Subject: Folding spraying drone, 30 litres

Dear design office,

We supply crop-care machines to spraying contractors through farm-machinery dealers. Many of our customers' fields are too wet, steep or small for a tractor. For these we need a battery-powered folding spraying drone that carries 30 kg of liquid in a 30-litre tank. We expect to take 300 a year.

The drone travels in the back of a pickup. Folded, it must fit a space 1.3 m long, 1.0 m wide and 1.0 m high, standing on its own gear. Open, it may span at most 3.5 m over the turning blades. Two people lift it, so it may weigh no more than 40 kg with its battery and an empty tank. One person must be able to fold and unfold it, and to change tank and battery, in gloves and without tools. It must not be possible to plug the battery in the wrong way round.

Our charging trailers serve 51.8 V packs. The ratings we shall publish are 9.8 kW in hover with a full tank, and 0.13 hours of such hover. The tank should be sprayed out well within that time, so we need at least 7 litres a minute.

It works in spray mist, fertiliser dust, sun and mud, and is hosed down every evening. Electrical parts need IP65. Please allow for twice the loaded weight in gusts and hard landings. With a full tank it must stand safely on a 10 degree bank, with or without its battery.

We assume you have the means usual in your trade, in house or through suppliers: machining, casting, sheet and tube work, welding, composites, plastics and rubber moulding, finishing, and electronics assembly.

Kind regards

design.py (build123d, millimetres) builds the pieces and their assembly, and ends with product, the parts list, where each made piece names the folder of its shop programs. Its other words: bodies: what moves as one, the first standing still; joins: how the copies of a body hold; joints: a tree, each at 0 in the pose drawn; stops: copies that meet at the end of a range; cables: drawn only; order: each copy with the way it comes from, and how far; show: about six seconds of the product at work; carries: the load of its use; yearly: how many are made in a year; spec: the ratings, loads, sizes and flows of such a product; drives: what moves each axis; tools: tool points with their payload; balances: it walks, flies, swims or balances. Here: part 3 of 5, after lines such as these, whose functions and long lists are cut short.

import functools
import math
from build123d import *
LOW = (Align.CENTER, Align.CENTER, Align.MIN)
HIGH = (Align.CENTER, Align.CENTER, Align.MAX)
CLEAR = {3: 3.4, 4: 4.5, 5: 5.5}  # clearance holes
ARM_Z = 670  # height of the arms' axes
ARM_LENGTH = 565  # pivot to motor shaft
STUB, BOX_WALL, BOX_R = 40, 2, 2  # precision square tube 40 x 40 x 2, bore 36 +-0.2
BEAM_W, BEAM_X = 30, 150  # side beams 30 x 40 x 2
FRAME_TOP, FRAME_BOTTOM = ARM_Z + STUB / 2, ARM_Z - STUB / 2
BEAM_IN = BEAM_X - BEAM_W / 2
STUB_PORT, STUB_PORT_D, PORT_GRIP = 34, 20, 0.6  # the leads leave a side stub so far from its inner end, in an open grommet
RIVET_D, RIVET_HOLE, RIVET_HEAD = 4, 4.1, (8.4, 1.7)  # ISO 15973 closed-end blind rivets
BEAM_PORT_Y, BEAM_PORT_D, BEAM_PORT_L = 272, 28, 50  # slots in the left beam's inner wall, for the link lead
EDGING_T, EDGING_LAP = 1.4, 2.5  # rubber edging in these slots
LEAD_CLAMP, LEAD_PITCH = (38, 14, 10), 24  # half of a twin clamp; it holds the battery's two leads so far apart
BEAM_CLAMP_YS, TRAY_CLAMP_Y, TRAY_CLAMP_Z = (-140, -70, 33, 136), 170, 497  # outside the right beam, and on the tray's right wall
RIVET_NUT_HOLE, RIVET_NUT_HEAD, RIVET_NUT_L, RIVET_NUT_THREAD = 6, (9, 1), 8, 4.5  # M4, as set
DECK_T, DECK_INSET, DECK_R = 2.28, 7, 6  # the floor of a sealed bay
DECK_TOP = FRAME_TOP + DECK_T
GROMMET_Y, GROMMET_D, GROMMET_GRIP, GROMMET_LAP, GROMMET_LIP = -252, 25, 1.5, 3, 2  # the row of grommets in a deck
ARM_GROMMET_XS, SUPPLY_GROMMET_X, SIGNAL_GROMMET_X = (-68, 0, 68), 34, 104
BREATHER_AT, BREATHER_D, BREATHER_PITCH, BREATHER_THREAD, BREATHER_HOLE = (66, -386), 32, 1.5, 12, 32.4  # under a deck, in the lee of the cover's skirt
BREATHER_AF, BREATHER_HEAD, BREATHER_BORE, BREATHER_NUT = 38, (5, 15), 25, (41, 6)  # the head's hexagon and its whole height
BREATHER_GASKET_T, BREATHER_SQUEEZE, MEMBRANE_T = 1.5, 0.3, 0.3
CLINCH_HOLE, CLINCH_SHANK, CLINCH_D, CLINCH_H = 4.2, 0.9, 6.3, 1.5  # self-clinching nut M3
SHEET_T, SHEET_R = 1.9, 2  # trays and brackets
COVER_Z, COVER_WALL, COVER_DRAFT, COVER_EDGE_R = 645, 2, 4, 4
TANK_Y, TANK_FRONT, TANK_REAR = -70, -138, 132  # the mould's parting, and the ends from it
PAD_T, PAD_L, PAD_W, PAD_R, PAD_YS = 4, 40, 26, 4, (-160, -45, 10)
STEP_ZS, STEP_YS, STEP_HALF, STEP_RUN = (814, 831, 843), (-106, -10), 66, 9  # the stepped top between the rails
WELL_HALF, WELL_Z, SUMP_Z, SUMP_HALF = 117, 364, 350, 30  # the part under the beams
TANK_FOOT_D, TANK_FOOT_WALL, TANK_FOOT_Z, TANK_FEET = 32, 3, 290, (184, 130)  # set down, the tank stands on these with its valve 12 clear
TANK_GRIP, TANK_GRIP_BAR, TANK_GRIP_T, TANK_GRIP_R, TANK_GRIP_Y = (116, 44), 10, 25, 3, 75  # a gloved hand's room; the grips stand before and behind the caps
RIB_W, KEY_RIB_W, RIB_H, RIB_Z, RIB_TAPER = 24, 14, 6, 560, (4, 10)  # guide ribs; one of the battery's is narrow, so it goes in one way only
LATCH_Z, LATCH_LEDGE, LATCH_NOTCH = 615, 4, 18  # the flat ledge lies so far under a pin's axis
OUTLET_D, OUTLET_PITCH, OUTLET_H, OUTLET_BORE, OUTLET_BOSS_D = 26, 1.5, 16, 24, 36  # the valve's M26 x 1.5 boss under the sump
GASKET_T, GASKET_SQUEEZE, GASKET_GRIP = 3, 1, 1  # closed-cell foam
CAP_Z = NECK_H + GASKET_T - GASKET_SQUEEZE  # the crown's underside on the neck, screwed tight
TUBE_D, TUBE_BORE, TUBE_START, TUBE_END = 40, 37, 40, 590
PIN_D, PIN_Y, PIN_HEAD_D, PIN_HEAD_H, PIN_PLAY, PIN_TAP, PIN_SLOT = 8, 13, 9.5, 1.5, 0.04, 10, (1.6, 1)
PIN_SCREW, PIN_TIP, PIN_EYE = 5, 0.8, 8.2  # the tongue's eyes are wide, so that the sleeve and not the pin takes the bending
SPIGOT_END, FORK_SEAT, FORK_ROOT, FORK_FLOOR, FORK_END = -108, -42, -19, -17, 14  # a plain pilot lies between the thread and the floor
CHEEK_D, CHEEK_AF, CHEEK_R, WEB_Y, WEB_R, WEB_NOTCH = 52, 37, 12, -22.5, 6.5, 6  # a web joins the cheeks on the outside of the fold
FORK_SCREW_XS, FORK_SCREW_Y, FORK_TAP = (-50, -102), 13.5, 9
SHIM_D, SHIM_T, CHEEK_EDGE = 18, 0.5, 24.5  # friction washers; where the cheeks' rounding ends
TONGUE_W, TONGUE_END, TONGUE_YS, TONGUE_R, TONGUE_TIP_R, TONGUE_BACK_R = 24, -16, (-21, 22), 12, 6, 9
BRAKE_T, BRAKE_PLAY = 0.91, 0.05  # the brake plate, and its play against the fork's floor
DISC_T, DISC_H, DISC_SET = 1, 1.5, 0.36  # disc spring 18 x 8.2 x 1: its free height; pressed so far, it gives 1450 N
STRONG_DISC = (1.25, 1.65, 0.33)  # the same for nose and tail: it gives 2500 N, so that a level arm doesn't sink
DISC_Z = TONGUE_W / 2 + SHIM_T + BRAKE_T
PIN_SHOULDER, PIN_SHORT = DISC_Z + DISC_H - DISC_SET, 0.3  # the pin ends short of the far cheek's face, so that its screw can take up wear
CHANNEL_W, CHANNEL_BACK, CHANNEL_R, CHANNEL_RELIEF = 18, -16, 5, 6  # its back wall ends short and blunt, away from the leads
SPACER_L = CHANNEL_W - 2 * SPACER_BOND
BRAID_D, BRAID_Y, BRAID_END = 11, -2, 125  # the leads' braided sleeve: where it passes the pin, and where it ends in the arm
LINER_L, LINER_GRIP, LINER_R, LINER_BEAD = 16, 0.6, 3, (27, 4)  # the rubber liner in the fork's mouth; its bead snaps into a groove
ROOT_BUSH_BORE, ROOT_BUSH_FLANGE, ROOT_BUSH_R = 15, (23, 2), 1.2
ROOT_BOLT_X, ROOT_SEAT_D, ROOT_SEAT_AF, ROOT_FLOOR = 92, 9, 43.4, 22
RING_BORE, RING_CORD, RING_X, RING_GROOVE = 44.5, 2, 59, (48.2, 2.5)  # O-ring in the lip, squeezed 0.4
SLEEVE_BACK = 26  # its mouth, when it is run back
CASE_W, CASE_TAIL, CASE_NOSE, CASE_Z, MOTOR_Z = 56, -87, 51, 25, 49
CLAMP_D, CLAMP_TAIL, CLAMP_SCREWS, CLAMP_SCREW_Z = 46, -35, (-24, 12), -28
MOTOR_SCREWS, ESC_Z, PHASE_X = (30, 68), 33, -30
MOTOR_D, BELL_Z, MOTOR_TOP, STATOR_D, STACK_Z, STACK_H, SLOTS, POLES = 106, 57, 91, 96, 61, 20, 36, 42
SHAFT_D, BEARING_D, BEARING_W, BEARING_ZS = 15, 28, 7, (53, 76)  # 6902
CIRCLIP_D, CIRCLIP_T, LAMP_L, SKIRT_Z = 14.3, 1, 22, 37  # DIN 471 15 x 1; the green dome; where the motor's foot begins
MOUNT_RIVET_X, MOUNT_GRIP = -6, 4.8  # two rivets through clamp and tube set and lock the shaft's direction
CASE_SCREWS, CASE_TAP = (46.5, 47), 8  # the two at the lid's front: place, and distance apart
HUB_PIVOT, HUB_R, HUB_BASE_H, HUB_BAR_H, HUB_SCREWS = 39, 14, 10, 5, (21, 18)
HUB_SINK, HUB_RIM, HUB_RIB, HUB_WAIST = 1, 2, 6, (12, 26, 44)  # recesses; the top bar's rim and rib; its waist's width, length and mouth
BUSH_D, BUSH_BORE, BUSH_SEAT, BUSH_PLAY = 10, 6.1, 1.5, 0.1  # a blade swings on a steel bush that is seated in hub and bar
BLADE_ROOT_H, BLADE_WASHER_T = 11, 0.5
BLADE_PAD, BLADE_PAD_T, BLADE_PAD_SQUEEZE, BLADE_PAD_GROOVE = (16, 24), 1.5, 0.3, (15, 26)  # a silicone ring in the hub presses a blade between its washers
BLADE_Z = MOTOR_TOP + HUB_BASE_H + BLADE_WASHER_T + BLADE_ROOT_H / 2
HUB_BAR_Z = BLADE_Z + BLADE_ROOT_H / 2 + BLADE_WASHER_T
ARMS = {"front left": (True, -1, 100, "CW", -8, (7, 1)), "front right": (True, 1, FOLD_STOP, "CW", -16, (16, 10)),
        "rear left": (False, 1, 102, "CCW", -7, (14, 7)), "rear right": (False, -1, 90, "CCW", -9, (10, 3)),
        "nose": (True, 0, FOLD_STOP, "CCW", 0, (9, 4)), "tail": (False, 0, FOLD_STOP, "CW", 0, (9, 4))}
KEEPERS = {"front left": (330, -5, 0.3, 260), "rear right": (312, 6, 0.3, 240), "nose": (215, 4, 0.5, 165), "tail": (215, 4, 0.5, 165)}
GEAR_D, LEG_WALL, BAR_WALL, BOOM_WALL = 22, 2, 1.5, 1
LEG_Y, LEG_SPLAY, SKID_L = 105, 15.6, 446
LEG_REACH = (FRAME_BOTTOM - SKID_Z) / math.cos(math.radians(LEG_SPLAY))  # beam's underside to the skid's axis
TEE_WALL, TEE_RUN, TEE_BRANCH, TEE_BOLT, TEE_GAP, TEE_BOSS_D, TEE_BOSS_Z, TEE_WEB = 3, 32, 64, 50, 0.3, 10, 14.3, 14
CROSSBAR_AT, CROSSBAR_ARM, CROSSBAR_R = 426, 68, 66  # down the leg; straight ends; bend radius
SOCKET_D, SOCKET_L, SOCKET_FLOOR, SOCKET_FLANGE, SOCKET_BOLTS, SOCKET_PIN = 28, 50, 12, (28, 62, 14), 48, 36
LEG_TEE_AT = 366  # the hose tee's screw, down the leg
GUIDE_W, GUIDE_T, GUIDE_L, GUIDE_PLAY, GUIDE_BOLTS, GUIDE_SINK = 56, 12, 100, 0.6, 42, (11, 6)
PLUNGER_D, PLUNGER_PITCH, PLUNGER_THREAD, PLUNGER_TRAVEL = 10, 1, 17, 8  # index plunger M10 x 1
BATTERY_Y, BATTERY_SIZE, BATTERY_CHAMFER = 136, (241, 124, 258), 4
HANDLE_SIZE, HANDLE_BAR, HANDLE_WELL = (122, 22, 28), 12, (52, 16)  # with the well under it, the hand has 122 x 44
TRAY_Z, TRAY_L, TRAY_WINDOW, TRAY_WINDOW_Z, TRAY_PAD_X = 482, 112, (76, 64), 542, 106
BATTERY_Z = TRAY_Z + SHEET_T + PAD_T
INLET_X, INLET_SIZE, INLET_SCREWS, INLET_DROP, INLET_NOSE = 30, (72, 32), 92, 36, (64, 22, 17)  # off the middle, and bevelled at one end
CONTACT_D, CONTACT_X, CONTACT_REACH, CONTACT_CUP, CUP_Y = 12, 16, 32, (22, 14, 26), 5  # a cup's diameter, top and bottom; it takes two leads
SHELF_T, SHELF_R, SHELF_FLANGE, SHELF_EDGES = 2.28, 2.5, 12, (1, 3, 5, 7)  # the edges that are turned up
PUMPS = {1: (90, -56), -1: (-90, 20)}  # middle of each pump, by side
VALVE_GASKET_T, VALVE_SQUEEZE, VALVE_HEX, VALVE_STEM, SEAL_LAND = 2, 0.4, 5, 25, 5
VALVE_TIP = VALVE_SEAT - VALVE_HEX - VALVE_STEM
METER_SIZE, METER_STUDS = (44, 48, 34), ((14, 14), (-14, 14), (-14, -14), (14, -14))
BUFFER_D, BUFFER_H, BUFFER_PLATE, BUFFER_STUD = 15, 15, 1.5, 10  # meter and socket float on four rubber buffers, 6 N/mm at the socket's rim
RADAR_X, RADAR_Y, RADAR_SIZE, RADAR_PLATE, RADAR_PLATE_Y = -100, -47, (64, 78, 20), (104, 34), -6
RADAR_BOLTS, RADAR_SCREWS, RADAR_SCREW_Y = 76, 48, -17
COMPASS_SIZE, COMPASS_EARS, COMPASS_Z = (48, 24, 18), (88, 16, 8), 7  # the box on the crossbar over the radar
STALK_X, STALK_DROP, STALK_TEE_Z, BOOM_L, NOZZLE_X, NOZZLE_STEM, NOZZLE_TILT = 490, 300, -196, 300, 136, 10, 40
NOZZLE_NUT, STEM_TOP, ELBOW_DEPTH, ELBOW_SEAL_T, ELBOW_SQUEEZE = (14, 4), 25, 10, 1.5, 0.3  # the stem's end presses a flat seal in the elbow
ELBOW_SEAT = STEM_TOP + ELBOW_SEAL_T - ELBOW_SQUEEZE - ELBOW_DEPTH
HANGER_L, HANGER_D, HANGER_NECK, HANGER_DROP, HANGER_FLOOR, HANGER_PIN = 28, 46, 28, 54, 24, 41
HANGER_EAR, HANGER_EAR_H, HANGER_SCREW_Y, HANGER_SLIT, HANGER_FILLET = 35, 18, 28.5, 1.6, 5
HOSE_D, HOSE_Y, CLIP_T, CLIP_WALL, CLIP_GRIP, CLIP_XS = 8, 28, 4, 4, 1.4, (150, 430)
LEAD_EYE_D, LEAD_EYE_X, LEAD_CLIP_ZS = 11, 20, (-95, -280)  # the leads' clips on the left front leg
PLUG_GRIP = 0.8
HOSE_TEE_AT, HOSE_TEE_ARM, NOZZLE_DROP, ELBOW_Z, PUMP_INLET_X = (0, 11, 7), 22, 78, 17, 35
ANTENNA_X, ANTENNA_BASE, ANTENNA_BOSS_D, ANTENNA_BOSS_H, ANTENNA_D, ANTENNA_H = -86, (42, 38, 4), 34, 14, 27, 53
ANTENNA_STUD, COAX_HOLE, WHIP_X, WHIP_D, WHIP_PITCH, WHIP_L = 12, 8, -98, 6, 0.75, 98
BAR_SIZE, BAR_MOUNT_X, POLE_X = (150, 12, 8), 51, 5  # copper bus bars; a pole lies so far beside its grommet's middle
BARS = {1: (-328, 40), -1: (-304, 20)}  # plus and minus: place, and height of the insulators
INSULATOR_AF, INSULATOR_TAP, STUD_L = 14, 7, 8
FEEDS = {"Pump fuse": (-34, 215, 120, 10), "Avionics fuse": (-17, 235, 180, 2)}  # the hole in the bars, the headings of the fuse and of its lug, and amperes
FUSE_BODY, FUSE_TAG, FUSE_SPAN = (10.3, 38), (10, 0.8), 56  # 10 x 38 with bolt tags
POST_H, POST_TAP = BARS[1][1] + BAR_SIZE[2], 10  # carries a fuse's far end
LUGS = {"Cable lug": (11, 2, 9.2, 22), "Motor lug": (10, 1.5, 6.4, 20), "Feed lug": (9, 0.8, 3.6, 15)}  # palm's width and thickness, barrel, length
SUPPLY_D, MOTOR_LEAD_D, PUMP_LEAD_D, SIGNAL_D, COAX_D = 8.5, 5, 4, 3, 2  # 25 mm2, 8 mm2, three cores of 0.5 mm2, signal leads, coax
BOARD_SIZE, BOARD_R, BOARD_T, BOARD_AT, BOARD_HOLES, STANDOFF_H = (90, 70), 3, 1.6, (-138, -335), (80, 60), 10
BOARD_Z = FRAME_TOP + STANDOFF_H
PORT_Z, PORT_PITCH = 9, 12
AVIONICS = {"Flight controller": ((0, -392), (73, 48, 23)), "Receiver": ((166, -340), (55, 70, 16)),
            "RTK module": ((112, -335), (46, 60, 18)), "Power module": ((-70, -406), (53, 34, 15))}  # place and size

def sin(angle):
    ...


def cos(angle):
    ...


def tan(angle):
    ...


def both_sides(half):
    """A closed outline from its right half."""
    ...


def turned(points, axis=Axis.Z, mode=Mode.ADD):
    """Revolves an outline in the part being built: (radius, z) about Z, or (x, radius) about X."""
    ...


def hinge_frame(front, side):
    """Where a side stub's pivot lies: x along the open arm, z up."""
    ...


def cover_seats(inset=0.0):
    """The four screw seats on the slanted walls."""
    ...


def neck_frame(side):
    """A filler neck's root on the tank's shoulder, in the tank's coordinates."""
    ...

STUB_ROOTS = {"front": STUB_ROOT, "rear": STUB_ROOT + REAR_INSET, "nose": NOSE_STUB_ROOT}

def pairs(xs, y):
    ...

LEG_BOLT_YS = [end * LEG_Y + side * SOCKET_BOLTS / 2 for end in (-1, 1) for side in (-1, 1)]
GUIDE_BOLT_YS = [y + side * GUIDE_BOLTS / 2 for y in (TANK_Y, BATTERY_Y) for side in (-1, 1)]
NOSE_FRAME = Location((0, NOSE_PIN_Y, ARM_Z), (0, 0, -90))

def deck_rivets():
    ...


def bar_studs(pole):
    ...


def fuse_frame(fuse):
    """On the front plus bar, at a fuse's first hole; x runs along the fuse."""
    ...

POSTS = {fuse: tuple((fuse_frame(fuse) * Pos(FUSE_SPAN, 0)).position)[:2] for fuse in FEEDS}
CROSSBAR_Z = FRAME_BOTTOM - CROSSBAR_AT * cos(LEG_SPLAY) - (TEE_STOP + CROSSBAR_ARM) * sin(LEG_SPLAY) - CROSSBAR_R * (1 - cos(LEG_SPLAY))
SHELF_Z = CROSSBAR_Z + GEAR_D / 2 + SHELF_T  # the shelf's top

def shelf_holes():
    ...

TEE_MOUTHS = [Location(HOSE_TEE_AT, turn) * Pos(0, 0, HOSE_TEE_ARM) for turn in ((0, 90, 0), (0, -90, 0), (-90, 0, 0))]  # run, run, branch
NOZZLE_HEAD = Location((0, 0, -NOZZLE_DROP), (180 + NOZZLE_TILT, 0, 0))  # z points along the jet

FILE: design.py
def make_nozzle_body():
    """A swivel body with an anti-drip diaphragm; its stem passes through the boom, and a nut holds it."""
    with BuildPart() as body:
        turned([(0, STEM_TOP), (NOZZLE_STEM / 2, STEM_TOP), (NOZZLE_STEM / 2, -GEAR_D / 2), (9, -GEAR_D / 2), (9, -18), (6, -20), (6, -NOZZLE_DROP + 18),
                (9, -NOZZLE_DROP + 16), (9, -NOZZLE_DROP), (0, -NOZZLE_DROP)])
        with Locations(NOZZLE_HEAD):
            Cylinder(11.5, 28)
            with Locations((0, 0, 14)):
                Cylinder(8, 8, align=LOW)
            with Locations(Rot(-90, 0, 0)):
                Cylinder(10, 12, align=LOW)
                with Locations((0, 0, 12)):
                    Cylinder(14, 12, align=LOW)
                    with PolarLocations(15, 8):
                        Cylinder(3, 12, align=LOW, mode=Mode.SUBTRACT)
            Cylinder(2.5, 22, align=LOW, mode=Mode.SUBTRACT)
        with Locations((0, 0, -NOZZLE_DROP)):
            Cylinder(2.4, 2 * NOZZLE_DROP, align=LOW, mode=Mode.SUBTRACT)
    return body.part


def make_nozzle_tip():
    """A 110 degree flat-fan tip in its cap."""
    with BuildPart() as tip:
        turned([(0.6, 8), (8, 8), (8, 0), (12, 0), (11, 12), (6, 13), (5, 19), (0.6, 19)])
        with Locations((0, 0, 6)), GridLocations(26, 0, 2, 1):
            Box(6, 3, 10)
        with Locations((0, 0, 19)):
            Box(12, 1.5, 4, mode=Mode.SUBTRACT)
    return tip.part


def make_nozzle_elbow():
    """A push-in elbow that swivels on its threaded foot."""
    with BuildPart() as elbow:
        with BuildSketch():
            RegularPolygon(7, 6, major_radius=False)
        extrude(amount=11)
        Cylinder(6.4, ELBOW_Z + 6.5, align=LOW)
        with Locations(Location((0, 0, ELBOW_Z), (0, 90, 0))):
            Cylinder(6, HOSE_TEE_ARM, align=LOW)
            with Locations((0, 0, HOSE_TEE_ARM)):
                Cylinder(7, 2, align=HIGH)
            Cylinder(HOSE_D / 2, HOSE_TEE_ARM, align=LOW, mode=Mode.SUBTRACT)
        Cylinder(NOZZLE_STEM / 2, ELBOW_DEPTH, align=LOW, mode=Mode.SUBTRACT)
        Cylinder(2.5, ELBOW_Z, align=LOW, mode=Mode.SUBTRACT)
    return elbow.part


def make_boom_plug():
    grip = (GEAR_D + PLUG_GRIP) / 2 - BOOM_WALL
    with BuildPart() as plug:
        turned([(0, 0), (grip - 2.5, 0), (grip - 2.5, -8), (grip - 1, -8), (grip, -7), (grip, 0), (GEAR_D / 2, 0), (GEAR_D / 2, 2), (GEAR_D / 2 - 2, 4), (0, 4)])
    return plug.part


def keyed_section(width, height):
    """The battery connector's section: the end at plus is bevelled, so that it mates one way only."""
    bevel = 0.3 * height
    Polygon((-width / 2, -height / 2), (width / 2 - bevel, -height / 2), (width / 2, bevel - height / 2), (width / 2, height / 2 - bevel), (width / 2 - bevel, height / 2), (-width / 2, height / 2), align=None)


def make_battery():
    """A 14-cell, 28 Ah plug-in pack with unequal guide ribs, corner caps, a handle and a switch."""
    width, depth, height = BATTERY_SIZE
    low, high, (span, thick, rise) = RIB_Z - BATTERY_Z, FRAME_TOP - BATTERY_Z, HANDLE_SIZE
    with BuildPart() as battery:
        with BuildSketch():
            RectangleRounded(width - 4, depth - 4, 6)
        extrude(amount=height)
        for z in (0, height - 30):
            with BuildSketch(Plane.XY.offset(z)):
                RectangleRounded(width, depth, 8)
            extrude(amount=30)
        chamfer(battery.faces().sort_by(Axis.Z)[0].edges(), BATTERY_CHAMFER)
        for side, rib in ((1, KEY_RIB_W), (-1, RIB_W)):
            with BuildSketch(Plane.YZ):
                Polygon(*both_sides([(rib / 2 - RIB_TAPER[0], low), (rib / 2, low + RIB_TAPER[1]), (rib / 2, high)]), align=None)
            extrude(amount=width / 2 + RIB_H, dir=(side, 0, 0))
        with Locations((0, 0, LATCH_Z - LATCH_LEDGE - BATTERY_Z)), GridLocations(width + 2 * RIB_H, 0, 2, 1):
            Box(2 * PLUNGER_TRAVEL, RIB_W, LATCH_NOTCH, align=LOW, mode=Mode.SUBTRACT)
        with BuildSketch(Plane.XZ):
            with Locations((0, height)):
                RectangleRounded(span + 2 * HANDLE_BAR, 2 * (rise + HANDLE_BAR), 14)
                RectangleRounded(span, 2 * rise, 6, mode=Mode.SUBTRACT)
        extrude(amount=thick / 2, both=True)
        with Locations((0, 0, height)):
            Box(span, *HANDLE_WELL, align=HIGH, mode=Mode.SUBTRACT)
        with Locations((-60, -38, height)):
            Cylinder(8, 2, align=LOW)
        with Locations((0, -38, height)), GridLocations(16, 0, 4, 1):
            Box(8, 4, 1, align=LOW)
        with Locations((0, 0, height / 2)), GridLocations(0, depth - 4, 1, 2), GridLocations(70, 0, 3, 1):
            Box(54, 3, 120, mode=Mode.SUBTRACT)
        with BuildSketch(Plane.XY.shift_origin((INLET_X, 0, 0))):
            keyed_section(INLET_NOSE[0] + 0.4, INLET_NOSE[1] + 0.4)
        extrude(amount=INLET_NOSE[2] + 1, mode=Mode.SUBTRACT)
        with Locations((INLET_X, 0)), GridLocations(2 * CONTACT_X, 0, 2, 1):
            Cylinder(CONTACT_D / 2 + 0.03, CONTACT_REACH + 1, align=LOW, mode=Mode.SUBTRACT)
    return battery.part


def make_battery_inlet():
    """The blind-mate socket in the tray's floor, its leads potted in; z = 0 is the floor's underside."""
    with BuildPart() as inlet:
        with BuildSketch():
            RectangleRounded(INLET_SCREWS + 14, INLET_SIZE[1] + 10, 6)
            with GridLocations(INLET_SCREWS, 0, 2, 1):
                Circle(2, mode=Mode.SUBTRACT)
        extrude(amount=-8)
        Box(*INLET_SIZE, INLET_DROP, align=HIGH)
        with BuildSketch():
            keyed_section(*INLET_NOSE[:2])
        extrude(amount=SHEET_T + PAD_T + INLET_NOSE[2])
        chamfer(inlet.faces().sort_by(Axis.Z)[-1].edges(), 3)
        with GridLocations(2 * CONTACT_X, 0, 2, 1):
            add(make_inlet_contact(), mode=Mode.SUBTRACT)
        with Locations((0, 0, -CONTACT_CUP[2])), GridLocations(2 * CONTACT_X, 2 * CUP_Y, 2, 2):
            Cylinder(SUPPLY_D / 2, INLET_DROP, align=HIGH, mode=Mode.SUBTRACT)
    return inlet.part


def make_inlet_contact():
    """One pole of the inlet: a plated pin with its cup below."""
    pin, top, (cup, high, low) = CONTACT_D / 2, SHEET_T + PAD_T + CONTACT_REACH, CONTACT_CUP
    with BuildPart() as contact:
        turned([(0, -low), (cup / 2, -low), (cup / 2, -high), (pin, -high), (pin, top - 3), (pin - 3, top), (0, top)])
    return contact.part


def make_module(size):
    """A cased module on its adhesive pad, with a row of sockets in each long side."""
    with BuildPart() as module:
        Box(*size, align=LOW)
        fillet(module.edges().filter_by(Axis.Z), 4)
        chamfer(module.faces().sort_by(Axis.Z)[-1].edges(), 1.5)
        with Locations((0, 0, PORT_Z)), GridLocations(PORT_PITCH, size[1], 3, 2):
            Box(9, 1, 5, mode=Mode.SUBTRACT)
    return module.part


def make_radar():
    """A downward terrain radar; z = 0 is its top."""
    width, length, height = RADAR_SIZE
    with BuildPart() as radar:
        with Locations((0, RADAR_Y)):
            Box(width, length, height, align=HIGH)
        fillet(radar.edges().filter_by(Axis.Z), 3)
        chamfer(radar.faces().sort_by(Axis.Z)[-1].edges(), 1.5)
        with Locations((0, RADAR_SCREW_Y)), GridLocations(RADAR_SCREWS, 0, 2, 1):
            Cylinder(1.5, 8, align=HIGH, mode=Mode.SUBTRACT)
    return radar.part


def make_compass():
    """A potted box with a saddle for the crossbar, whose axis is x."""
    with BuildPart() as compass:
        for size in (COMPASS_SIZE, COMPASS_EARS):
            with BuildSketch(Plane.XY.offset(COMPASS_Z)):
                RectangleRounded(*size[:2], 4)
            extrude(amount=size[2])
        chamfer(compass.faces().sort_by(Axis.Z)[-1].edges(), 1.5)
        Cylinder(GEAR_D / 2, 2 * COMPASS_EARS[0], rotation=(0, 90, 0), mode=Mode.SUBTRACT)
        with GridLocations(RADAR_BOLTS, 0, 2, 1):
            Cylinder(CLEAR[4] / 2, 2 * GEAR_D, mode=Mode.SUBTRACT)
    return compass.part


def make_rtk_antenna():
    tail, end = COAX_HOLE / 2 - 0.5, -ANTENNA_BOSS_H - BOX_WALL - 1  # its cable's boot passes the stub's wall
    with BuildPart() as antenna:
        turned([(0, end), (tail, end), (tail, -10), (ANTENNA_STUD / 2, -10), (ANTENNA_STUD / 2, 0), (ANTENNA_D / 2 + 0.5, 0), (ANTENNA_D / 2, ANTENNA_H - 1.5), (ANTENNA_D / 2 - 1.5, ANTENNA_H), (0, ANTENNA_H)])
    return antenna.part


def make_whip_aerial():
    with BuildPart() as whip:
        turned([(0, -7), (WHIP_D / 2, -7), (WHIP_D / 2, 0), (4.5, 0), (4.5, 18), (3.8, 20), (3.2, WHIP_L - 2), (2, WHIP_L), (0, WHIP_L)])
    return whip.part


def make_insulator(height, size=4, depth=INSULATOR_TAP):
    """A hexagon pillar with a threaded insert in each end."""
    with BuildPart() as pillar:
        with BuildSketch():
            RegularPolygon(INSULATOR_AF / 2, 6, major_radius=False)
        extrude(amount=height)
        with Locations(Rot(180, 0, 0), Pos(0, 0, height)):
            Cylinder(size / 2, depth, align=HIGH, mode=Mode.SUBTRACT)
    return pillar.part


def make_fuse():
    """A sand-filled ceramic cartridge with a bolt tag on each cap; the first tag's hole is at the origin."""
    (size, length), (width, thick) = FUSE_BODY, FUSE_TAG
    with BuildPart() as fuse:
        with BuildSketch():
            with Locations((FUSE_SPAN / 2, 0)):
                SlotCenterToCenter(FUSE_SPAN, width)
                Rectangle(length - 4, width, mode=Mode.SUBTRACT)
                with GridLocations(FUSE_SPAN, 0, 2, 1):
                    Circle(2.65, mode=Mode.SUBTRACT)
        extrude(amount=thick)
        with Locations((FUSE_SPAN / 2, 0, (size + thick) / 2)):
            Cylinder(size / 2, length, rotation=(0, 90, 0))
    return fuse.part


def make_breather():
    """Air passes the windows of its cap and the membrane behind them; z = 0 is the face that bears on the gasket."""
    (hexagon, height), bore, cap = BREATHER_HEAD, BREATHER_BORE / 2, BREATHER_AF / 2 - 1
    with BuildPart() as breather:
        with BuildSketch():
            RegularPolygon(BREATHER_AF / 2, 6, major_radius=False)
        extrude(amount=-hexagon)
        turned([(0, BREATHER_THREAD), (BREATHER_D / 2 - 1, BREATHER_THREAD), (BREATHER_D / 2, BREATHER_THREAD - 1), (BREATHER_D / 2, 0), (cap, 0), (cap, 1 - height), (cap - 1, -height), (0, -height)])
        turned([(0, BREATHER_THREAD), (bore, BREATHER_THREAD), (bore, -hexagon), (cap - 2, -hexagon), (cap - 2, 2 - height), (0, 2 - height)], mode=Mode.SUBTRACT)
        with Locations((0, 0, 2 - height)), PolarLocations(cap, 6):
            Box(8, 10, 4, align=LOW, mode=Mode.SUBTRACT)
    return breather.part


def make_breather_membrane():
    with BuildPart() as membrane:
        with Locations((0, 0, -BREATHER_HEAD[0])):
            Cylinder(BREATHER_BORE / 2 + 2, MEMBRANE_T, align=HIGH)
    return membrane.part


def make_lead_clamp():
    """One of two like halves; z = 0 is its back."""
    with BuildPart() as half:
        with BuildSketch():
            RectangleRounded(*LEAD_CLAMP[:2], 2)
            Circle(CLEAR[4] / 2, mode=Mode.SUBTRACT)
        extrude(amount=LEAD_CLAMP[2])
        with Locations((0, 0, LEAD_CLAMP[2])), GridLocations(LEAD_PITCH, 0, 2, 1):
            Cylinder(SUPPLY_D / 2, LEAD_CLAMP[0], rotation=(90, 0, 0), mode=Mode.SUBTRACT)
        Cylinder(RIVET_NUT_HEAD[0] / 2 + 0.2, RIVET_NUT_HEAD[1], align=LOW, mode=Mode.SUBTRACT)
    return half.part


def make_root_bush():
    """Lines the root's hole, with both mouths rounded; z = 0 is under its flange."""
    (flange_d, flange_t), bore, end = ROOT_BUSH_FLANGE, ROOT_BUSH_BORE / 2, FORK_END - ROOT_FLOOR - ROOT_BUSH_R
    with BuildPart() as bush:
        turned([(bore, end), (CHANNEL_W / 2, end), (CHANNEL_W / 2, 0), (flange_d / 2, 0), (flange_d / 2, flange_t), (bore, flange_t)])
        fillet(bush.edges().filter_by(GeomType.CIRCLE).group_by(SortBy.RADIUS)[0], ROOT_BUSH_R)
    return bush.part


def make_lug(width, thick, barrel, length):
    """A tubular lug in a heat-shrunk sleeve; its barrel points to +x."""
    with BuildPart() as lug:
        with BuildSketch():
            with Locations((3, 0)):
                SlotCenterToCenter(6, width)
            Circle(2.65, mode=Mode.SUBTRACT)
        extrude(amount=thick)
        with Locations(Location((9, 0, barrel / 2 - 0.1), (0, 90, 0))):
            Cylinder(barrel / 2, length - 9, align=LOW)
    return lug.part


def make_plunger_body():
    with BuildPart() as body:
        Cylinder(PLUNGER_D / 2, PLUNGER_THREAD, align=HIGH)
        chamfer(body.edges().group_by(Axis.Z)[0], 0.6)
        with BuildSketch():
            RegularPolygon(6.5, 6, major_radius=False)
        extrude(amount=6)
        Cylinder(2.53, 4 * PLUNGER_THREAD, mode=Mode.SUBTRACT)
    return body.part


def make_plunger_pin():
    tip = -PLUNGER_THREAD - PLUNGER_TRAVEL
    with BuildPart() as pin:
        turned([(0, tip), (2.1, tip), (2.5, tip + 0.4), (2.5, 6.3), (6.5, 6.3), (7, 14), (10.5, 18), (10.5, 21), (7, 25), (0, 26.3)])
    return pin.part


def round_about(radius, sizes):
    return [(radius * cos(360 * k / len(sizes)), radius * sin(360 * k / len(sizes)), size) for k, size in enumerate(sizes)]


# The decks' grommets are slit, so that they go round leads with their lugs and plugs on; each lead has its own tight hole: x, y and diameter
GROMMETS = {"Arm grommet": [(-POLE_X, -2.5, MOTOR_LEAD_D), (POLE_X, -2.5, MOTOR_LEAD_D), (0, 6, SIGNAL_D)], "Supply grommet": [(-POLE_X, 0, SUPPLY_D), (POLE_X, 0, SUPPLY_D)],
            "Sensor grommet": round_about(6.5, [PUMP_LEAD_D] * 2 + [SIGNAL_D] * 4), "Aerial grommet": round_about(5, [COAX_D] * 4), "Link grommet": [(0, 0, SIGNAL_D)], "Blind grommet": []}


def make_grommet(holes, size=GROMMET_D, panel=DECK_T, grip=GROMMET_GRIP):
    """The panel lies from z = 0 down."""
    groove, rim = (size + grip) / 2, size / 2 + GROMMET_LAP
    with BuildPart() as grommet:
        turned([(0, GROMMET_LIP), (rim - 1, GROMMET_LIP), (rim, 0), (groove, 0), (groove, -panel), (rim, -panel), (rim - 1, -panel - GROMMET_LIP), (0, -panel - GROMMET_LIP)])
        for x, y, lead_d in holes:
            with Locations((x, y)):
                Cylinder(lead_d / 2, size, mode=Mode.SUBTRACT)
    return grommet.part

def make_slot_edging():
    """U-section strip round a beam's cable slot; the wall lies from z = 0 to its thickness."""
    with BuildPart() as edging:
        for z, height, grow in ((-EDGING_T, EDGING_T, EDGING_LAP), (0, BOX_WALL, 0), (BOX_WALL, EDGING_T, EDGING_LAP)):
            with BuildSketch(Plane.XY.offset(z)):
                SlotOverall(BEAM_PORT_L + 2 * grow, BEAM_PORT_D + 2 * grow)
                SlotOverall(BEAM_PORT_L - 2 * EDGING_T, BEAM_PORT_D - 2 * EDGING_T, mode=Mode.SUBTRACT)
            extrude(amount=height)
    return edging.part


# ======== Standard parts

def make_o_ring(bore, cord):
    with BuildPart() as ring:
        Torus((bore + cord) / 2, cord / 2)
    return ring.part


def make_cover_nut():
    with BuildPart() as nut:
        turned([(1.5, -CLINCH_SHANK), (CLINCH_HOLE / 2, -CLINCH_SHANK), (CLINCH_HOLE / 2, 0), (CLINCH_D / 2, 0), (CLINCH_D / 2, CLINCH_H), (1.5, CLINCH_H)])
    return nut.part


def make_clinch_stud(size):
    with BuildPart() as stud:
        turned([(0, 0), (size / 2, 0), (size / 2, STUD_L - 0.12 * size), (0.38 * size, STUD_L), (0, STUD_L)])
    return stud.part


def make_rivet_nut():
    """As set; the head bears on z = 0."""
    body, head, neck = RIVET_NUT_HOLE / 2, RIVET_NUT_HEAD[0] / 2, RIVET_NUT_THREAD - RIVET_NUT_L
    with BuildPart() as nut:
        turned([(2.35, RIVET_NUT_HEAD[1]), (head, RIVET_NUT_HEAD[1]), (head, 0), (body, 0), (body, -BOX_WALL), (body + 1, -BOX_WALL - 0.2), (body + 1, -BOX_WALL - 1), (body, neck),
                (body, -RIVET_NUT_L), (2, -RIVET_NUT_L), (2, neck), (2.35, neck)])
    return nut.part


def make_disc_spring(thick=DISC_T, height=DISC_H, pressed=DISC_SET):
    """As fitted; its outer edge stands on z = 0."""
    top = height - pressed
    with BuildPart() as disc:
        turned([(SHIM_D / 2, 0), (SHIM_D / 2, thick), (PIN_HEAD_D / 2, top), (PIN_EYE / 2, top), (PIN_EYE / 2, top - thick), (SHIM_D / 2 - 1, 0)])
    return disc.part


def make_rivet(grip):
    """A closed-end blind rivet as set, with the rest of its mandrel; the head bears on z = 0."""
    shank, head, crown = RIVET_D / 2, RIVET_HEAD[0] / 2, RIVET_HEAD[1]
    with BuildPart() as rivet:
        turned([(0, 0.5), (1.2, 0.5), (1.2, crown), (0.64 * head, 0.8 * crown), (head, 0.35 * crown), (head, 0), (shank, 0), (shank, -grip), (shank + 0.9, -grip - 1.2), (shank + 0.9, -grip - 2.2),
                (shank, -grip - 4.5), (0, -grip - 4.5)])
    return rivet.part


def make_ring(bore, outside, height):
    with BuildPart() as ring:
        Cylinder(outside / 2, height, align=LOW)
        Cylinder(bore / 2, height, align=LOW, mode=Mode.SUBTRACT)
    return ring.part


@functools.cache
def make_screw(standard, size, length):
    """ISO 4762 cap, ISO 7380 button or pan-head tapping screw; the head bears on z = 0."""
    head, height = {"ISO4762": (1.5 * size + 1, size), "ISO7380": (min(1.9 * size, 10.5), 0.55 * size), "TAPPING": (1.9 * size, 0.83 * size)}[standard]
    crown = [(head / 2, 0.9 * height), (0.45 * head, height)] if standard == "ISO4762" else [(head / 2, 0.15 * height), (0.44 * head, 0.45 * height), (0.24 * head, height)]
    point = 0.8 * size if standard == "TAPPING" else 0.12 * size
    with BuildPart() as screw:
        turned([(0, -length), (max(size / 2 - point, 0.1 * size), -length), (size / 2, point - length), (size / 2, 0), (head / 2, 0), *crown, (0, height)])
        with BuildSketch(Plane.XY.offset(height)):
            RegularPolygon((0.4 if standard == "ISO4762" else 0.3) * size, 6, major_radius=False)
        extrude(amount=-0.55 * height, mode=Mode.SUBTRACT)
    return screw.part


@functools.cache
def make_nut(size, flats, height, collar=0.0):
    with BuildPart() as nut:
        with BuildSketch():
            RegularPolygon(flats / 2, 6, major_radius=False)
        extrude(amount=height)
        if collar:
            Cylinder(0.46 * flats, height + collar, align=LOW)
        Cylinder(size / 2, height + collar, align=LOW, mode=Mode.SUBTRACT)
    return nut.part


# Screws that run in a tapped hole get medium thread locker. Bolts across round tubes are only nipped up, to 0.6 N m: their lock nuts keep them.
SCREWS = {"Cover screw": ("ISO7380", 3, 8), "Board screw": ("ISO7380", 3, 6), "Case screw": ("ISO7380", 3, 6), "Bar screw": ("ISO4762", 4, 14),
          "Terminal screw": ("ISO7380", 5, 10), "Socket screw": ("ISO7380", 5, 50), "Leg screw": ("ISO4762", 4, 35), "Crossbar tee screw": ("ISO4762", 4, 35),
          "Skid tee screw": ("ISO4762", 4, 35), "Boom tee screw": ("ISO4762", 4, 35), "Hose tee screw": ("TAPPING", 2.9, 9.5), "Inlet screw": ("ISO7380", 4, 10),
          "Radar plate screw": ("ISO4762", 4, 35), "Radar screw": ("ISO7380", 3, 8), "Guide screw": ("ISO7380", 5, 45), "Pump screw": ("ISO7380", 4, 8),
          "Shelf screw": ("ISO4762", 4, 30), "Stop screw": ("ISO7380", 4, 8), "Lead clamp screw": ("ISO7380", 4, 30), "Fork screw": ("ISO7380", 4, 10), "Pivot screw": ("ISO7380", PIN_SCREW, 8),
          "Antenna screw": ("ISO4762", 4, 14), "Root screw": ("ISO4762", 4, 50), "Clamp screw": ("ISO4762", 4, 14), "Motor screw": ("ISO4762", 4, 10),
          "Hub screw": ("ISO4762", 4, 16), "Blade screw": ("ISO7380", 6, 25), "Hanger screw": ("ISO4762", 4, 16), "Stalk screw": ("ISO4762", 4, 35)}
NUTS = {"Buffer nut": 4, "Guide nut": 5, "Leg nut": 4, "Crossbar tee nut": 4, "Skid tee nut": 4, "Boom tee nut": 4, "Radar plate nut": 4, "Shelf nut": 4, "Root nut": 4, "Stalk nut": 4}
LOCK_NUTS = {4: (4, 7, 3.2, 1.8), 5: (5, 8, 4.7, 1.5)}  # ISO 10511


# ======== Where each copy stands

PLACES, BODY_OF, ARM_OF = {}, {}, {}
UNDER = Rot(180, 0, 0)
BAYS = (Location(), Rot(0, 0, 180))  # the rear bay is the front one turned round


def place(piece, *locations, body="frame", arm=None):
    for at in locations:
        PLACES.setdefault(piece, []).append(at)
        BODY_OF[name := f"{piece}-{len(PLACES[piece])}"] = body
        ARM_OF[name] = arm


def grid(frame, sizes, z=0.0):
    """Four places on a rectangle."""
    return [frame * Pos(u * sizes[0] / 2, v * sizes[1] / 2, z) for u in (1, -1) for v in (1, -1)]


def bolt(screw, nut, head, grip, **where):
    place(screw, head, **where)
    place(nut, head * Pos(0, 0, -grip) * UNDER, **where)


def clamp(name, frame, **where):
    """A tee: two halves and their two bolts."""
    place(f"{name} tee half", frame, frame * Rot(0, 180, 0), **where)
    for y in (0, TEE_BOLT):
        bolt(f"{name} tee screw", f"{name} tee nut", frame * Pos(0, y, TEE_BOSS_Z), 2 * TEE_BOSS_Z, **where)


def hose_tee(frame, **where):
    place("Hose tee", frame, **where)
    place("Tee collet", *[frame * mouth for mouth in TEE_MOUTHS], **where)
    place("Hose tee screw", frame * Pos(0, 0, 4), **where)


def frame_at(origin, x, z):
    return Location(Plane(origin, x, z))


def leg_frame(side, y):
    """On the leg's axis, under the beam: z up the leg, x outward."""
    return Pos(side * BEAM_X, y, FRAME_BOTTOM) * Rot(0, 0, 90 - 90 * side) * Rot(0, -LEG_SPLAY, 0)


def arm_frames(arm):
    """The stub (z up), its fork, the folded arm, and the same with z along the motor's shaft."""
    front, side, fold = ARMS[arm][:3]
    stub = hinge_frame(front, side) if side else BAYS[not front] * NOSE_FRAME
    roll = {1: 0, -1: 180, 0: -90}[side]
    fork = stub * Rot(roll, 0, 0)
    folded = fork * Pos(0, PIN_Y) * Rot(0, 0, fold) * Pos(0, -PIN_Y)
    return stub, fork, folded, folded * Rot(-roll, 0, 0)


def stalk_frame(arm):
    """On the arm's axis above the stalk; +y is the side toward the tank."""
    return arm_frames(arm)[3] * Pos(STALK_X, 0) * Rot(0, 0, 90 - 90 * ARMS[arm][1])


def board_frame(bay):
    return bay * Pos(*BOARD_AT, BOARD_Z + BOARD_T)


def lug_frame(bay, pole, x):
    """On a bus bar's top. The lug points at its grommet; a feed's return points the other way."""
    y, height = BARS[pole]
    return bay * Location((x - pole * POLE_X, y, DECK_TOP + height + BAR_SIZE[2]), (0, 0, 90 if x in (*ARM_GROMMET_XS, SUPPLY_GROMMET_X) else -90))


def feed_lugs(fuse):
    """By pole: on the fuse's far tag, and on the minus bar."""
    x, _, heading, _ = FEEDS[fuse]
    return {1: Location((*POSTS[fuse], DECK_TOP + POST_H + FUSE_TAG[1]), (0, 0, heading)), -1: lug_frame(BAYS[0], -1, x)}


def terminal(piece, frame, thick):
    place(piece, frame)
    place("Terminal screw", frame * Pos(0, 0, thick))


def grommet_frame(bay, x):
    return bay * Pos(x, GROMMET_Y, DECK_TOP)


INSULATORS = {1: "High insulator", -1: "Low insulator"}
for bay, signal_grommets in zip(BAYS, (("Sensor grommet", "Aerial grommet"), ("Blind grommet", "Link grommet"))):
    place("Upper deck", bay * Pos(0, 0, FRAME_TOP))
    place("Deck rivet", *[bay * Pos(x, y, DECK_TOP) for x, y in deck_rivets()])
    place("Bay seal", bay * Pos(0, 0, DECK_TOP))
    place("Cover", bay)
    place("Cover screw", *[bay * Location(seat) for seat in cover_seats()])
    place("Cover nut", *[bay * Location(seat) * UNDER for seat in cover_seats(COVER_WALL + DECK_T)])
    board = board_frame(bay)
    place("Distribution board", board * Pos(0, 0, -BOARD_T))
    place("Standoff", *grid(board, BOARD_HOLES, -BOARD_T - STANDOFF_H))
    place("Board screw", *grid(board, BOARD_HOLES))
    place("Arm grommet", *[grommet_frame(bay, x) for x in ARM_GROMMET_XS])
    for piece, x in zip(("Supply grommet", *signal_grommets), (SUPPLY_GROMMET_X, -SIGNAL_GROMMET_X, SIGNAL_GROMMET_X)):
        place(piece, grommet_frame(bay, x))
    for pole, (y, height) in BARS.items():
        place("Bus bar", bay * Pos(-pole * POLE_X, y, DECK_TOP + height))
        for piece, z in (("Bar stud", FRAME_TOP), (INSULATORS[pole], DECK_TOP), ("Bar screw", DECK_TOP + height + BAR_SIZE[2])):
            place(piece, *[bay * Pos(*at, z) for at in bar_studs(pole)])
        for x in (*ARM_GROMMET_XS, SUPPLY_GROMMET_X):
            piece = "Cable lug" if x == SUPPLY_GROMMET_X else "Motor lug"
            terminal(piece, lug_frame(bay, pole, x), LUGS[piece][1])
    place("Post stud", *[bay * Pos(*at, FRAME_TOP) for at in POSTS.values()])  # in the rear deck they only close their holes
    breather = bay * Pos(*BREATHER_AT, FRAME_TOP - BREATHER_GASKET_T + BREATHER_SQUEEZE)
    for piece in ("Breather", "Breather membrane", "Breather gasket"):
        place(piece, breather)
    place("Breather nut", bay * Pos(*BREATHER_AT, DECK_TOP))
for fuse, at in POSTS.items():
    place("Fuse post", Pos(*at, DECK_TOP))
    terminal(fuse, fuse_frame(fuse), FUSE_TAG[1])
    for lug in feed_lugs(fuse).values():
        terminal("Feed lug", lug, LUGS["Feed lug"][1])
for name, ((x, y), size) in AVIONICS.items():
    place(name, Pos(x, y, DECK_TOP))

SHELF_FRAME = Pos(0, 0, SHELF_Z)
RADAR_FRAME = Pos(RADAR_X, -LEG_Y, CROSSBAR_Z - GEAR_D / 2 - SHEET_T)
PUMP_FRAMES = {side: SHELF_FRAME * Pos(*at) * Rot(0, 0, 90 - 90 * side) for side, at in PUMPS.items()}
METER_FRAME = SHELF_FRAME * Pos(0, TANK_Y, BUFFER_H)
COMPASS_FRAME = Pos(RADAR_X, -LEG_Y, CROSSBAR_Z)
SENSOR_FRAME = METER_FRAME * Location((0, -22, METER_SIZE[2] + 9), (90, 0, 0))
LEG_TEES = {side: leg_frame(side, -LEG_Y) * frame_at((0, -side * GEAR_D / 2, -LEG_TEE_AT), (0, 0, side), (0, -side, 0)) for side in (1, -1)}
STALK_TEE = frame_at((0, GEAR_D / 2, STALK_TEE_Z), (-1, 0, 0), (0, 1, 0))
TANK_FRAME, TRAY_FRAME = Pos(0, TANK_Y, 0), Pos(0, BATTERY_Y, TRAY_Z)
INLET_FRAME, OUTLET_FRAME = TRAY_FRAME * Pos(INLET_X, 0), TANK_FRAME * Pos(0, 0, SUMP_Z - OUTLET_H)
BEAMS = {1: "Right beam", -1: "Left beam"}

for side in (1, -1):
    place(BEAMS[side], Location((side * BEAM_X, 0, ARM_Z), (0, 0, 90)))
    place("Long crush sleeve", *[Pos(side * BEAM_X, y, FRAME_BOTTOM + BOX_WALL) for y in LEG_BOLT_YS])
    place("Short crush sleeve", *[Location((side * (BEAM_IN + BOX_WALL), y, ARM_Z), (0, side * 90, 0)) for y in GUIDE_BOLT_YS])
    for y in (-LEG_Y, LEG_Y):
        leg = leg_frame(side, y)
        place("Leg socket", leg)
        place("Socket screw", *[Pos(side * BEAM_X, y + end * SOCKET_BOLTS / 2, FRAME_TOP) for end in (1, -1)])
        place("Leg", leg)
        bolt("Leg screw", "Leg nut", leg * Location((SOCKET_D / 2, 0, -SOCKET_PIN), (0, 90, 0)), SOCKET_D)
        clamp("Crossbar", leg * frame_at((0, 0, -CROSSBAR_AT), (0, 0, side), (0, -side, 0)))
        clamp("Skid", leg * frame_at((0, 0, -LEG_REACH), (0, 1, 0), (1, 0, 0)))
    skid = leg_frame(side, 0) * Location((0, 0, -LEG_REACH), (90, 0, 0))
    place("Skid", skid)
    place("Skid foot", skid * Pos(0, 0, SKID_L / 2), skid * UNDER * Pos(0, 0, SKID_L / 2))
    place("Crossbar", Location((0, -side * LEG_Y, CROSSBAR_Z), (0, 0, 90 - 90 * side)))
    hose_tee(LEG_TEES[side])
    place("Pump", PUMP_FRAMES[side])
    place("Seat pad", *[Pos(side * BEAM_X, y, FRAME_TOP) for y in PAD_YS], TRAY_FRAME * Pos(side * TRAY_PAD_X, 0, SHEET_T))
    place("Inlet contact", INLET_FRAME * Pos(side * CONTACT_X, 0))
    place("Inlet screw", INLET_FRAME * Pos(side * INLET_SCREWS / 2, 0, SHEET_T))
    ear = COMPASS_Z + COMPASS_EARS[2]
    bolt("Radar plate screw", "Radar plate nut", COMPASS_FRAME * Pos(side * RADAR_BOLTS / 2, 0, ear), ear + GEAR_D / 2 + SHEET_T)
    place("Radar screw", RADAR_FRAME * Pos(side * RADAR_SCREWS / 2, RADAR_SCREW_Y, SHEET_T))
    for load, y, behind in (("tank", TANK_Y, 0), ("battery", BATTERY_Y, SHEET_T)):
        guide = Location((side * (BEAM_IN - behind), y, FRAME_TOP), (0, 0, 90 + 90 * side))
        place("Key guide" if (load, side) == ("battery", 1) else "Guide", guide)
        for end in (1, -1):
            grip = GUIDE_T - GUIDE_SINK[1]
            bolt("Guide screw", "Guide nut", guide * Location((grip, end * GUIDE_BOLTS / 2, ARM_Z - FRAME_TOP), (0, 90, 0)), grip + behind + BEAM_W)
        latch = guide * Location((0, 0, LATCH_Z - FRAME_TOP), (0, -90, 0))
        place("Latch nut", latch * Pos(0, 0, behind))
        place("Latch body", latch * Pos(0, 0, PLUNGER_THREAD - GUIDE_T + RIB_H))
        place("Latch pin", PLACES["Latch body"][-1], body=f"{load} latch {'right' if side > 0 else 'left'}")
    place("Tank foot", *[TANK_FRAME * Location((side * TANK_FEET[0] / 2, end * TANK_FEET[1] / 2, TANK_FOOT_Z), (0, 0, 90 - 90 * side)) for end in (1, -1)], body="tank")
    cap = TANK_FRAME * neck_frame(side) * Pos(0, 0, CAP_Z)
    for piece, at in (("Filler cap", cap), ("Vent valve", cap), ("Cap gasket", cap * Pos(0, 0, -GASKET_T))):
        place(piece, at, body=f"{'right' if side > 0 else 'left'} cap")

place("Slot edging", *[frame_at((-BEAM_IN - BOX_WALL, end * BEAM_PORT_Y, ARM_Z), (0, 1, 0), (1, 0, 0)) for end in (1, -1)])
for seat in [*(frame_at((BEAM_IN + BEAM_W, y, ARM_Z), (0, 0, 1), (1, 0, 0)) for y in BEAM_CLAMP_YS), frame_at((BEAM_IN, TRAY_CLAMP_Y, TRAY_CLAMP_Z), (0, 1, 0), (1, 0, 0))]:
    place("Rivet nut", seat)
    place("Lead clamp half", seat, seat * Pos(0, 0, 2 * LEAD_CLAMP[2]) * UNDER)
    place("Lead clamp screw", seat * Pos(0, 0, 2 * LEAD_CLAMP[2] - RIVET_NUT_HEAD[1]))
place("Lead clip", *[leg_frame(-1, -LEG_Y) * Location((0, 0, z), (0, 0, 180)) for z in LEAD_CLIP_ZS])
place("Tank", TANK_FRAME, body="tank")
place("Tank grip", *[TANK_FRAME * Pos(0, end * TANK_GRIP_Y, z) for end, z in zip((-1, 1), STEP_ZS[1:])], body="tank")
for piece, z in (("Outlet boss", 0), ("Tank valve", 0), ("Valve gasket", -VALVE_GASKET_T), ("Valve seal", VALVE_TIP + SEAL_LAND)):
    place(piece, OUTLET_FRAME * Pos(0, 0, z), body="tank")
place("Battery", Pos(0, BATTERY_Y, BATTERY_Z), body="battery")
place("Battery tray", TRAY_FRAME)
place("Battery inlet", INLET_FRAME)
place("Pump shelf", SHELF_FRAME * Pos(0, 0, -SHELF_T))
place("Lean stop", SHELF_FRAME * Pos(0, TANK_Y))
place("Flow meter", METER_FRAME)
place("Tank socket", METER_FRAME * Pos(0, 0, METER_SIZE[2]))
place("Level sensor", SENSOR_FRAME)
place("Radar plate", RADAR_FRAME)
place("Radar", RADAR_FRAME)
place("Compass", COMPASS_FRAME)
for piece, holes in zip(("Pump screw", "Buffer nut", "Stop screw"), shelf_holes()):
    place(piece, *[SHELF_FRAME * Pos(x, y, -SHELF_T) * UNDER for x, y in holes])
for x, y in shelf_holes()[1]:
    place("Buffer rubber", SHELF_FRAME * Pos(x, y))
    place("Buffer plate", SHELF_FRAME * Pos(x, y), SHELF_FRAME * Pos(x, y, BUFFER_H) * UNDER)
for x, y in shelf_holes()[3]:
    bolt("Shelf screw", "Shelf nut", SHELF_FRAME * Pos(x, y), SHELF_T + GEAR_D)

for arm, (front, side, fold, sense, hub_turn, leans) in ARMS.items():
    stub, fork, folded, level = arm_frames(arm)
    fixed, moving, turning = dict(arm=arm), dict(body=f"{arm} arm", arm=arm), dict(body=f"{arm} rotor", arm=arm)
    kind = ("front" if front else "rear") if side else "nose"
    place(f"{kind.title()} stub", fork if side else stub, **fixed)
    place("Hinge fork", fork, **fixed)
    if side:
        place("Grommet", fork * Location((STUB_ROOTS[kind] + STUB_PORT, STUB / 2, 0), (-90, 0, 0)), **fixed)
    # on top of a side stub the inner two screws hold the antenna's base, or the deck lies there
    for face, xs in zip((stub, stub * UNDER) if side else (fork, fork * UNDER), (FORK_SCREW_XS[:1] if side else FORK_SCREW_XS, FORK_SCREW_XS)):
        place("Fork screw", *[face * Pos(x, y, STUB / 2) for x, y in pairs(xs, FORK_SCREW_Y)], **fixed)
    upright = UNDER if side < 0 else Location()
    pivot = fork * Pos(0, PIN_Y)
    place("Fork liner", fork * Location((FORK_FLOOR - LINER_L / 2, 0, 0), (0, 90, 0)), **fixed)
    shoulder = PIN_SHOULDER if side else DISC_Z + STRONG_DISC[1] - STRONG_DISC[2]
    for piece, z in (("Brake plate", DISC_Z - BRAKE_T), ("Disc spring" if side else "Strong disc spring", DISC_Z), ("Pivot pin", shoulder)):
        place(piece, pivot * Pos(0, 0, z), **fixed)
    place("Pivot spacer", folded * Pos(0, PIN_Y, -SPACER_L / 2), **moving)
    place("Root bush", folded * Location((ROOT_FLOOR, 0, 0), (0, 90, 0)), **moving)
    place("Pivot screw", pivot * UNDER * Pos(0, 0, CHEEK_AF / 2), **fixed)
    place("Pivot washer", *[face * Pos(0, 0, TONGUE_W / 2) for face in (pivot, pivot * UNDER)], **moving)
    if front and side:
        place("Antenna base", stub * Pos(ANTENNA_X, 0, STUB / 2), **fixed)
        place("Antenna screw", *[stub * Pos(x, y, STUB / 2 + ANTENNA_BASE[2]) for x, y in pairs(FORK_SCREW_XS[1:], FORK_SCREW_Y)], **fixed)
        place("RTK antenna", stub * Pos(ANTENNA_X, 0, STUB / 2 + ANTENNA_BOSS_H), **fixed)
        place("Whip aerial", stub * UNDER * Pos(WHIP_X, 0, STUB / 2), **fixed)
    place("Arm root", folded, **moving)
    place("Arm tube", folded, **moving)
    bolt("Root screw", "Root nut", folded * upright * Pos(ROOT_BOLT_X, 0, ROOT_SEAT_AF / 2), ROOT_SEAT_AF, **moving)
    place("Lock sleeve", folded * Pos(SLEEVE_BACK, 0), body=f"{arm} sleeve", arm=arm)
    place("Sleeve ring", folded * Location((SLEEVE_BACK + RING_X, 0, 0), (0, 90, 0)), body=f"{arm} sleeve", arm=arm)
    motor = level * Pos(ARM_LENGTH, 0)
    for piece in ("Controller case", "Controller board", "Arm lamp", "Motor stator", "Motor winding"):
        place(piece, motor, **moving)
    place("Clamp screw", *[motor * Location((x, -7, CLAMP_SCREW_Z), (90, 0, 0)) for x in CLAMP_SCREWS], **moving)
    place("Case screw", *[motor * Pos(x, y, MOTOR_Z - 4) for x, y in pairs(CASE_SCREWS[:1], CASE_SCREWS[1] / 2)], **moving)
    place("Mount rivet", *[motor * Location((MOUNT_RIVET_X, 0, 0), (turn, 0, 0)) * Pos(0, 0, TUBE_BORE / 2 + MOUNT_GRIP) for turn in (90, -90)], **moving)
    place("Motor screw", *[at * UNDER for at in grid(motor, MOTOR_SCREWS, MOTOR_Z - 4)], **moving)
    hub = motor * Rot(0, 0, hub_turn)
    place("Bearing outer ring", *[motor * Pos(0, 0, z) for z in BEARING_ZS], **moving)
    place("Bearing inner ring", *[motor * Pos(0, 0, z) for z in BEARING_ZS], **turning)
    place("Circlip", motor * Pos(0, 0, BEARING_ZS[0] - CIRCLIP_T), **turning)
    for piece in ("Motor rotor", "Motor magnets", "Propeller hub", "Propeller bar"):
        place(piece, hub, **turning)
    place("Hub screw", *grid(hub, HUB_SCREWS, MOTOR_TOP + HUB_BASE_H - HUB_SINK), **turning)
    for k, (end, lean) in enumerate(zip((-1, 1), leans), 1):
        pin = hub * Pos(0, end * HUB_PIVOT)
        place(f"Blade {sense}", pin * Location((0, 0, BLADE_Z), (0, 0, 180 - hub_turn - lean)), body=f"{arm} blade {k}", arm=arm)
        place("Blade pad", pin * Pos(0, 0, MOTOR_TOP + HUB_BASE_H + BLADE_PAD_SQUEEZE - BLADE_PAD_T), **turning)
        place("Blade washer", *[pin * Pos(0, 0, z) for z in (MOTOR_TOP + HUB_BASE_H, HUB_BAR_Z - BLADE_WASHER_T)], **turning)
        place("Blade bush", pin * Pos(0, 0, MOTOR_TOP + HUB_BASE_H - BUSH_SEAT), **turning)
        place("Blade screw", pin * Pos(0, 0, HUB_BAR_Z + HUB_BAR_H - HUB_SINK), **turning)
    if arm in KEEPERS:
        place("Blade keeper", level * Rot(-KEEPERS[arm][1], 0, 0) * frame_at((KEEPERS[arm][0], 0, 0), (0, 1, 0), (1, 0, 0)), body=f"{arm} keeper", arm=arm)
    if side:
        stalk = stalk_frame(arm)
        boom = stalk * Pos(0, 0, -STALK_DROP)
        place("Hose clip", *[folded * frame_at((x, 0, 0), (0, 1, 0), (1, 0, 0)) for x in CLIP_XS], **moving)
        place("Stalk hanger", stalk, **moving)
        place("Hanger screw", stalk * Pos(0, HANGER_SCREW_Y, -HANGER_EAR_H / 2) * UNDER, **moving)
        place("Nozzle stalk", stalk, **moving)
        bolt("Stalk screw", "Stalk nut", stalk * Location((HANGER_L / 2, 0, -HANGER_PIN), (0, 90, 0)), HANGER_L, **moving)
        hose_tee(stalk * STALK_TEE, **moving)
        clamp("Boom", boom * Rot(90, 0, 0), **moving)
        place("Nozzle boom", boom * Rot(0, 90, 0), **moving)
        for end in (1, -1):
            nozzle = boom * Pos(end * NOZZLE_X, 0)
            place("Boom plug", boom * Rot(0, end * 90, 0) * Pos(0, 0, BOOM_L / 2), **moving)
            place("Nozzle body", nozzle, **moving)
            place("Nozzle tip", nozzle * NOZZLE_HEAD * Pos(0, 0, 14), **moving)
            place("Nozzle nut", nozzle * Pos(0, 0, GEAR_D / 2), **moving)
            place("Nozzle elbow", nozzle * Location((0, 0, ELBOW_SEAT), (0, 0, 90 + 90 * end)), **moving)
            place("Elbow seal", nozzle * Pos(0, 0, STEM_TOP - ELBOW_SQUEEZE), **moving)


# ======== Cables and hoses

def on(frame, *points, body="frame"):
    return [(body, (frame * Pos(*point)).position) for point in points]


def numbers(vector):
    return [round(v, 3) for v in vector]


def lead(size, finish, *runs, bend=None):
    """A cable along straight runs, with a bend of three diameters at each corner; a braided sleeve bends as the leads in it do."""
    bend = bend or 3.1 * size
    corners = [corner for run in runs for corner in run]
    ways = [(b[1] - a[1]).normalized() for a, b in zip(corners, corners[1:])]
    through = [(*corners[0], ways[0])]
    for (body, at), before, after in zip(corners[1:], ways, ways[1:]):
        reach = bend * max(tan(before.get_angle(after) / 2), 0.32)
        through += [(body, at - before * reach, before), (body, at + after * reach, after)]
    through.append((*corners[-1], ways[-1]))
    return {"d": size, "finish": finish, "through": [[body, numbers(at), numbers(way)] for body, at, way in through]}


WORLD, FRONT_BAY, REAR_BAY = Location(), *BAYS
BLACK, RED, CLEAR_HOSE = "black rubber", "red rubber", "clear"
POLES_IN = {1: RED, -1: BLACK}
SOCKET_TOP = 7  # where a lead leaves its plug, above the board


IN_BRAID = {1: (-1.5, -2.5), -1: (-1.5, 2.5), 0: (2.5, 0)}  # plus, minus and signal lead
BOLT_LANE, WAVE, WAVE_XS = -9, 5, range(170, 421, 50)  # past the root's bolt; then the leads lie in waves


def hinge_run(arm, u=0, z=0):
    """Through the fork's liner, round the pin's spacer, through the root's bush and past its bolt; u and z from the braided sleeve's middle."""
    fold, (_, fork, folded, _), y = ARMS[arm][2], arm_frames(arm), BRAID_Y + u
    reach = (PIN_Y - y) * tan(fold / 4)
    return (on(fork, (FORK_SEAT, u, z), (FORK_FLOOR, u, z), (reach, y, z))
            + on(folded, (-reach, y, z), (ROOT_FLOOR + 10, y, z), (ROOT_BOLT_X - 15, BOLT_LANE + u, z), (BRAID_END, BOLT_LANE + u, z), body=f"{arm} arm"))


def slack_run(arm, u, z):
    """Opened, the fold gives back 29 of the leads: the sleeve slides through the root's bush, and these waves in the tube deepen to 12."""
    return on(arm_frames(arm)[2], *[(x, WAVE * (-1) ** k + u, z) for k, x in enumerate(WAVE_XS)], body=f"{arm} arm")


def over_deck(bay, *points):
    """Points whose heights count from a deck's top."""
    return on(bay * Pos(0, 0, DECK_TOP), *points)


def through(bay, grommet, x, k, above, below):
    """Down through a grommet's k-th hole, from a height over the deck to one over the floor."""
    u, v, _ = GROMMETS[grommet][k]
    return on(bay, (x + u, GROMMET_Y + v, DECK_TOP + above), (x + u, GROMMET_Y + v, below))
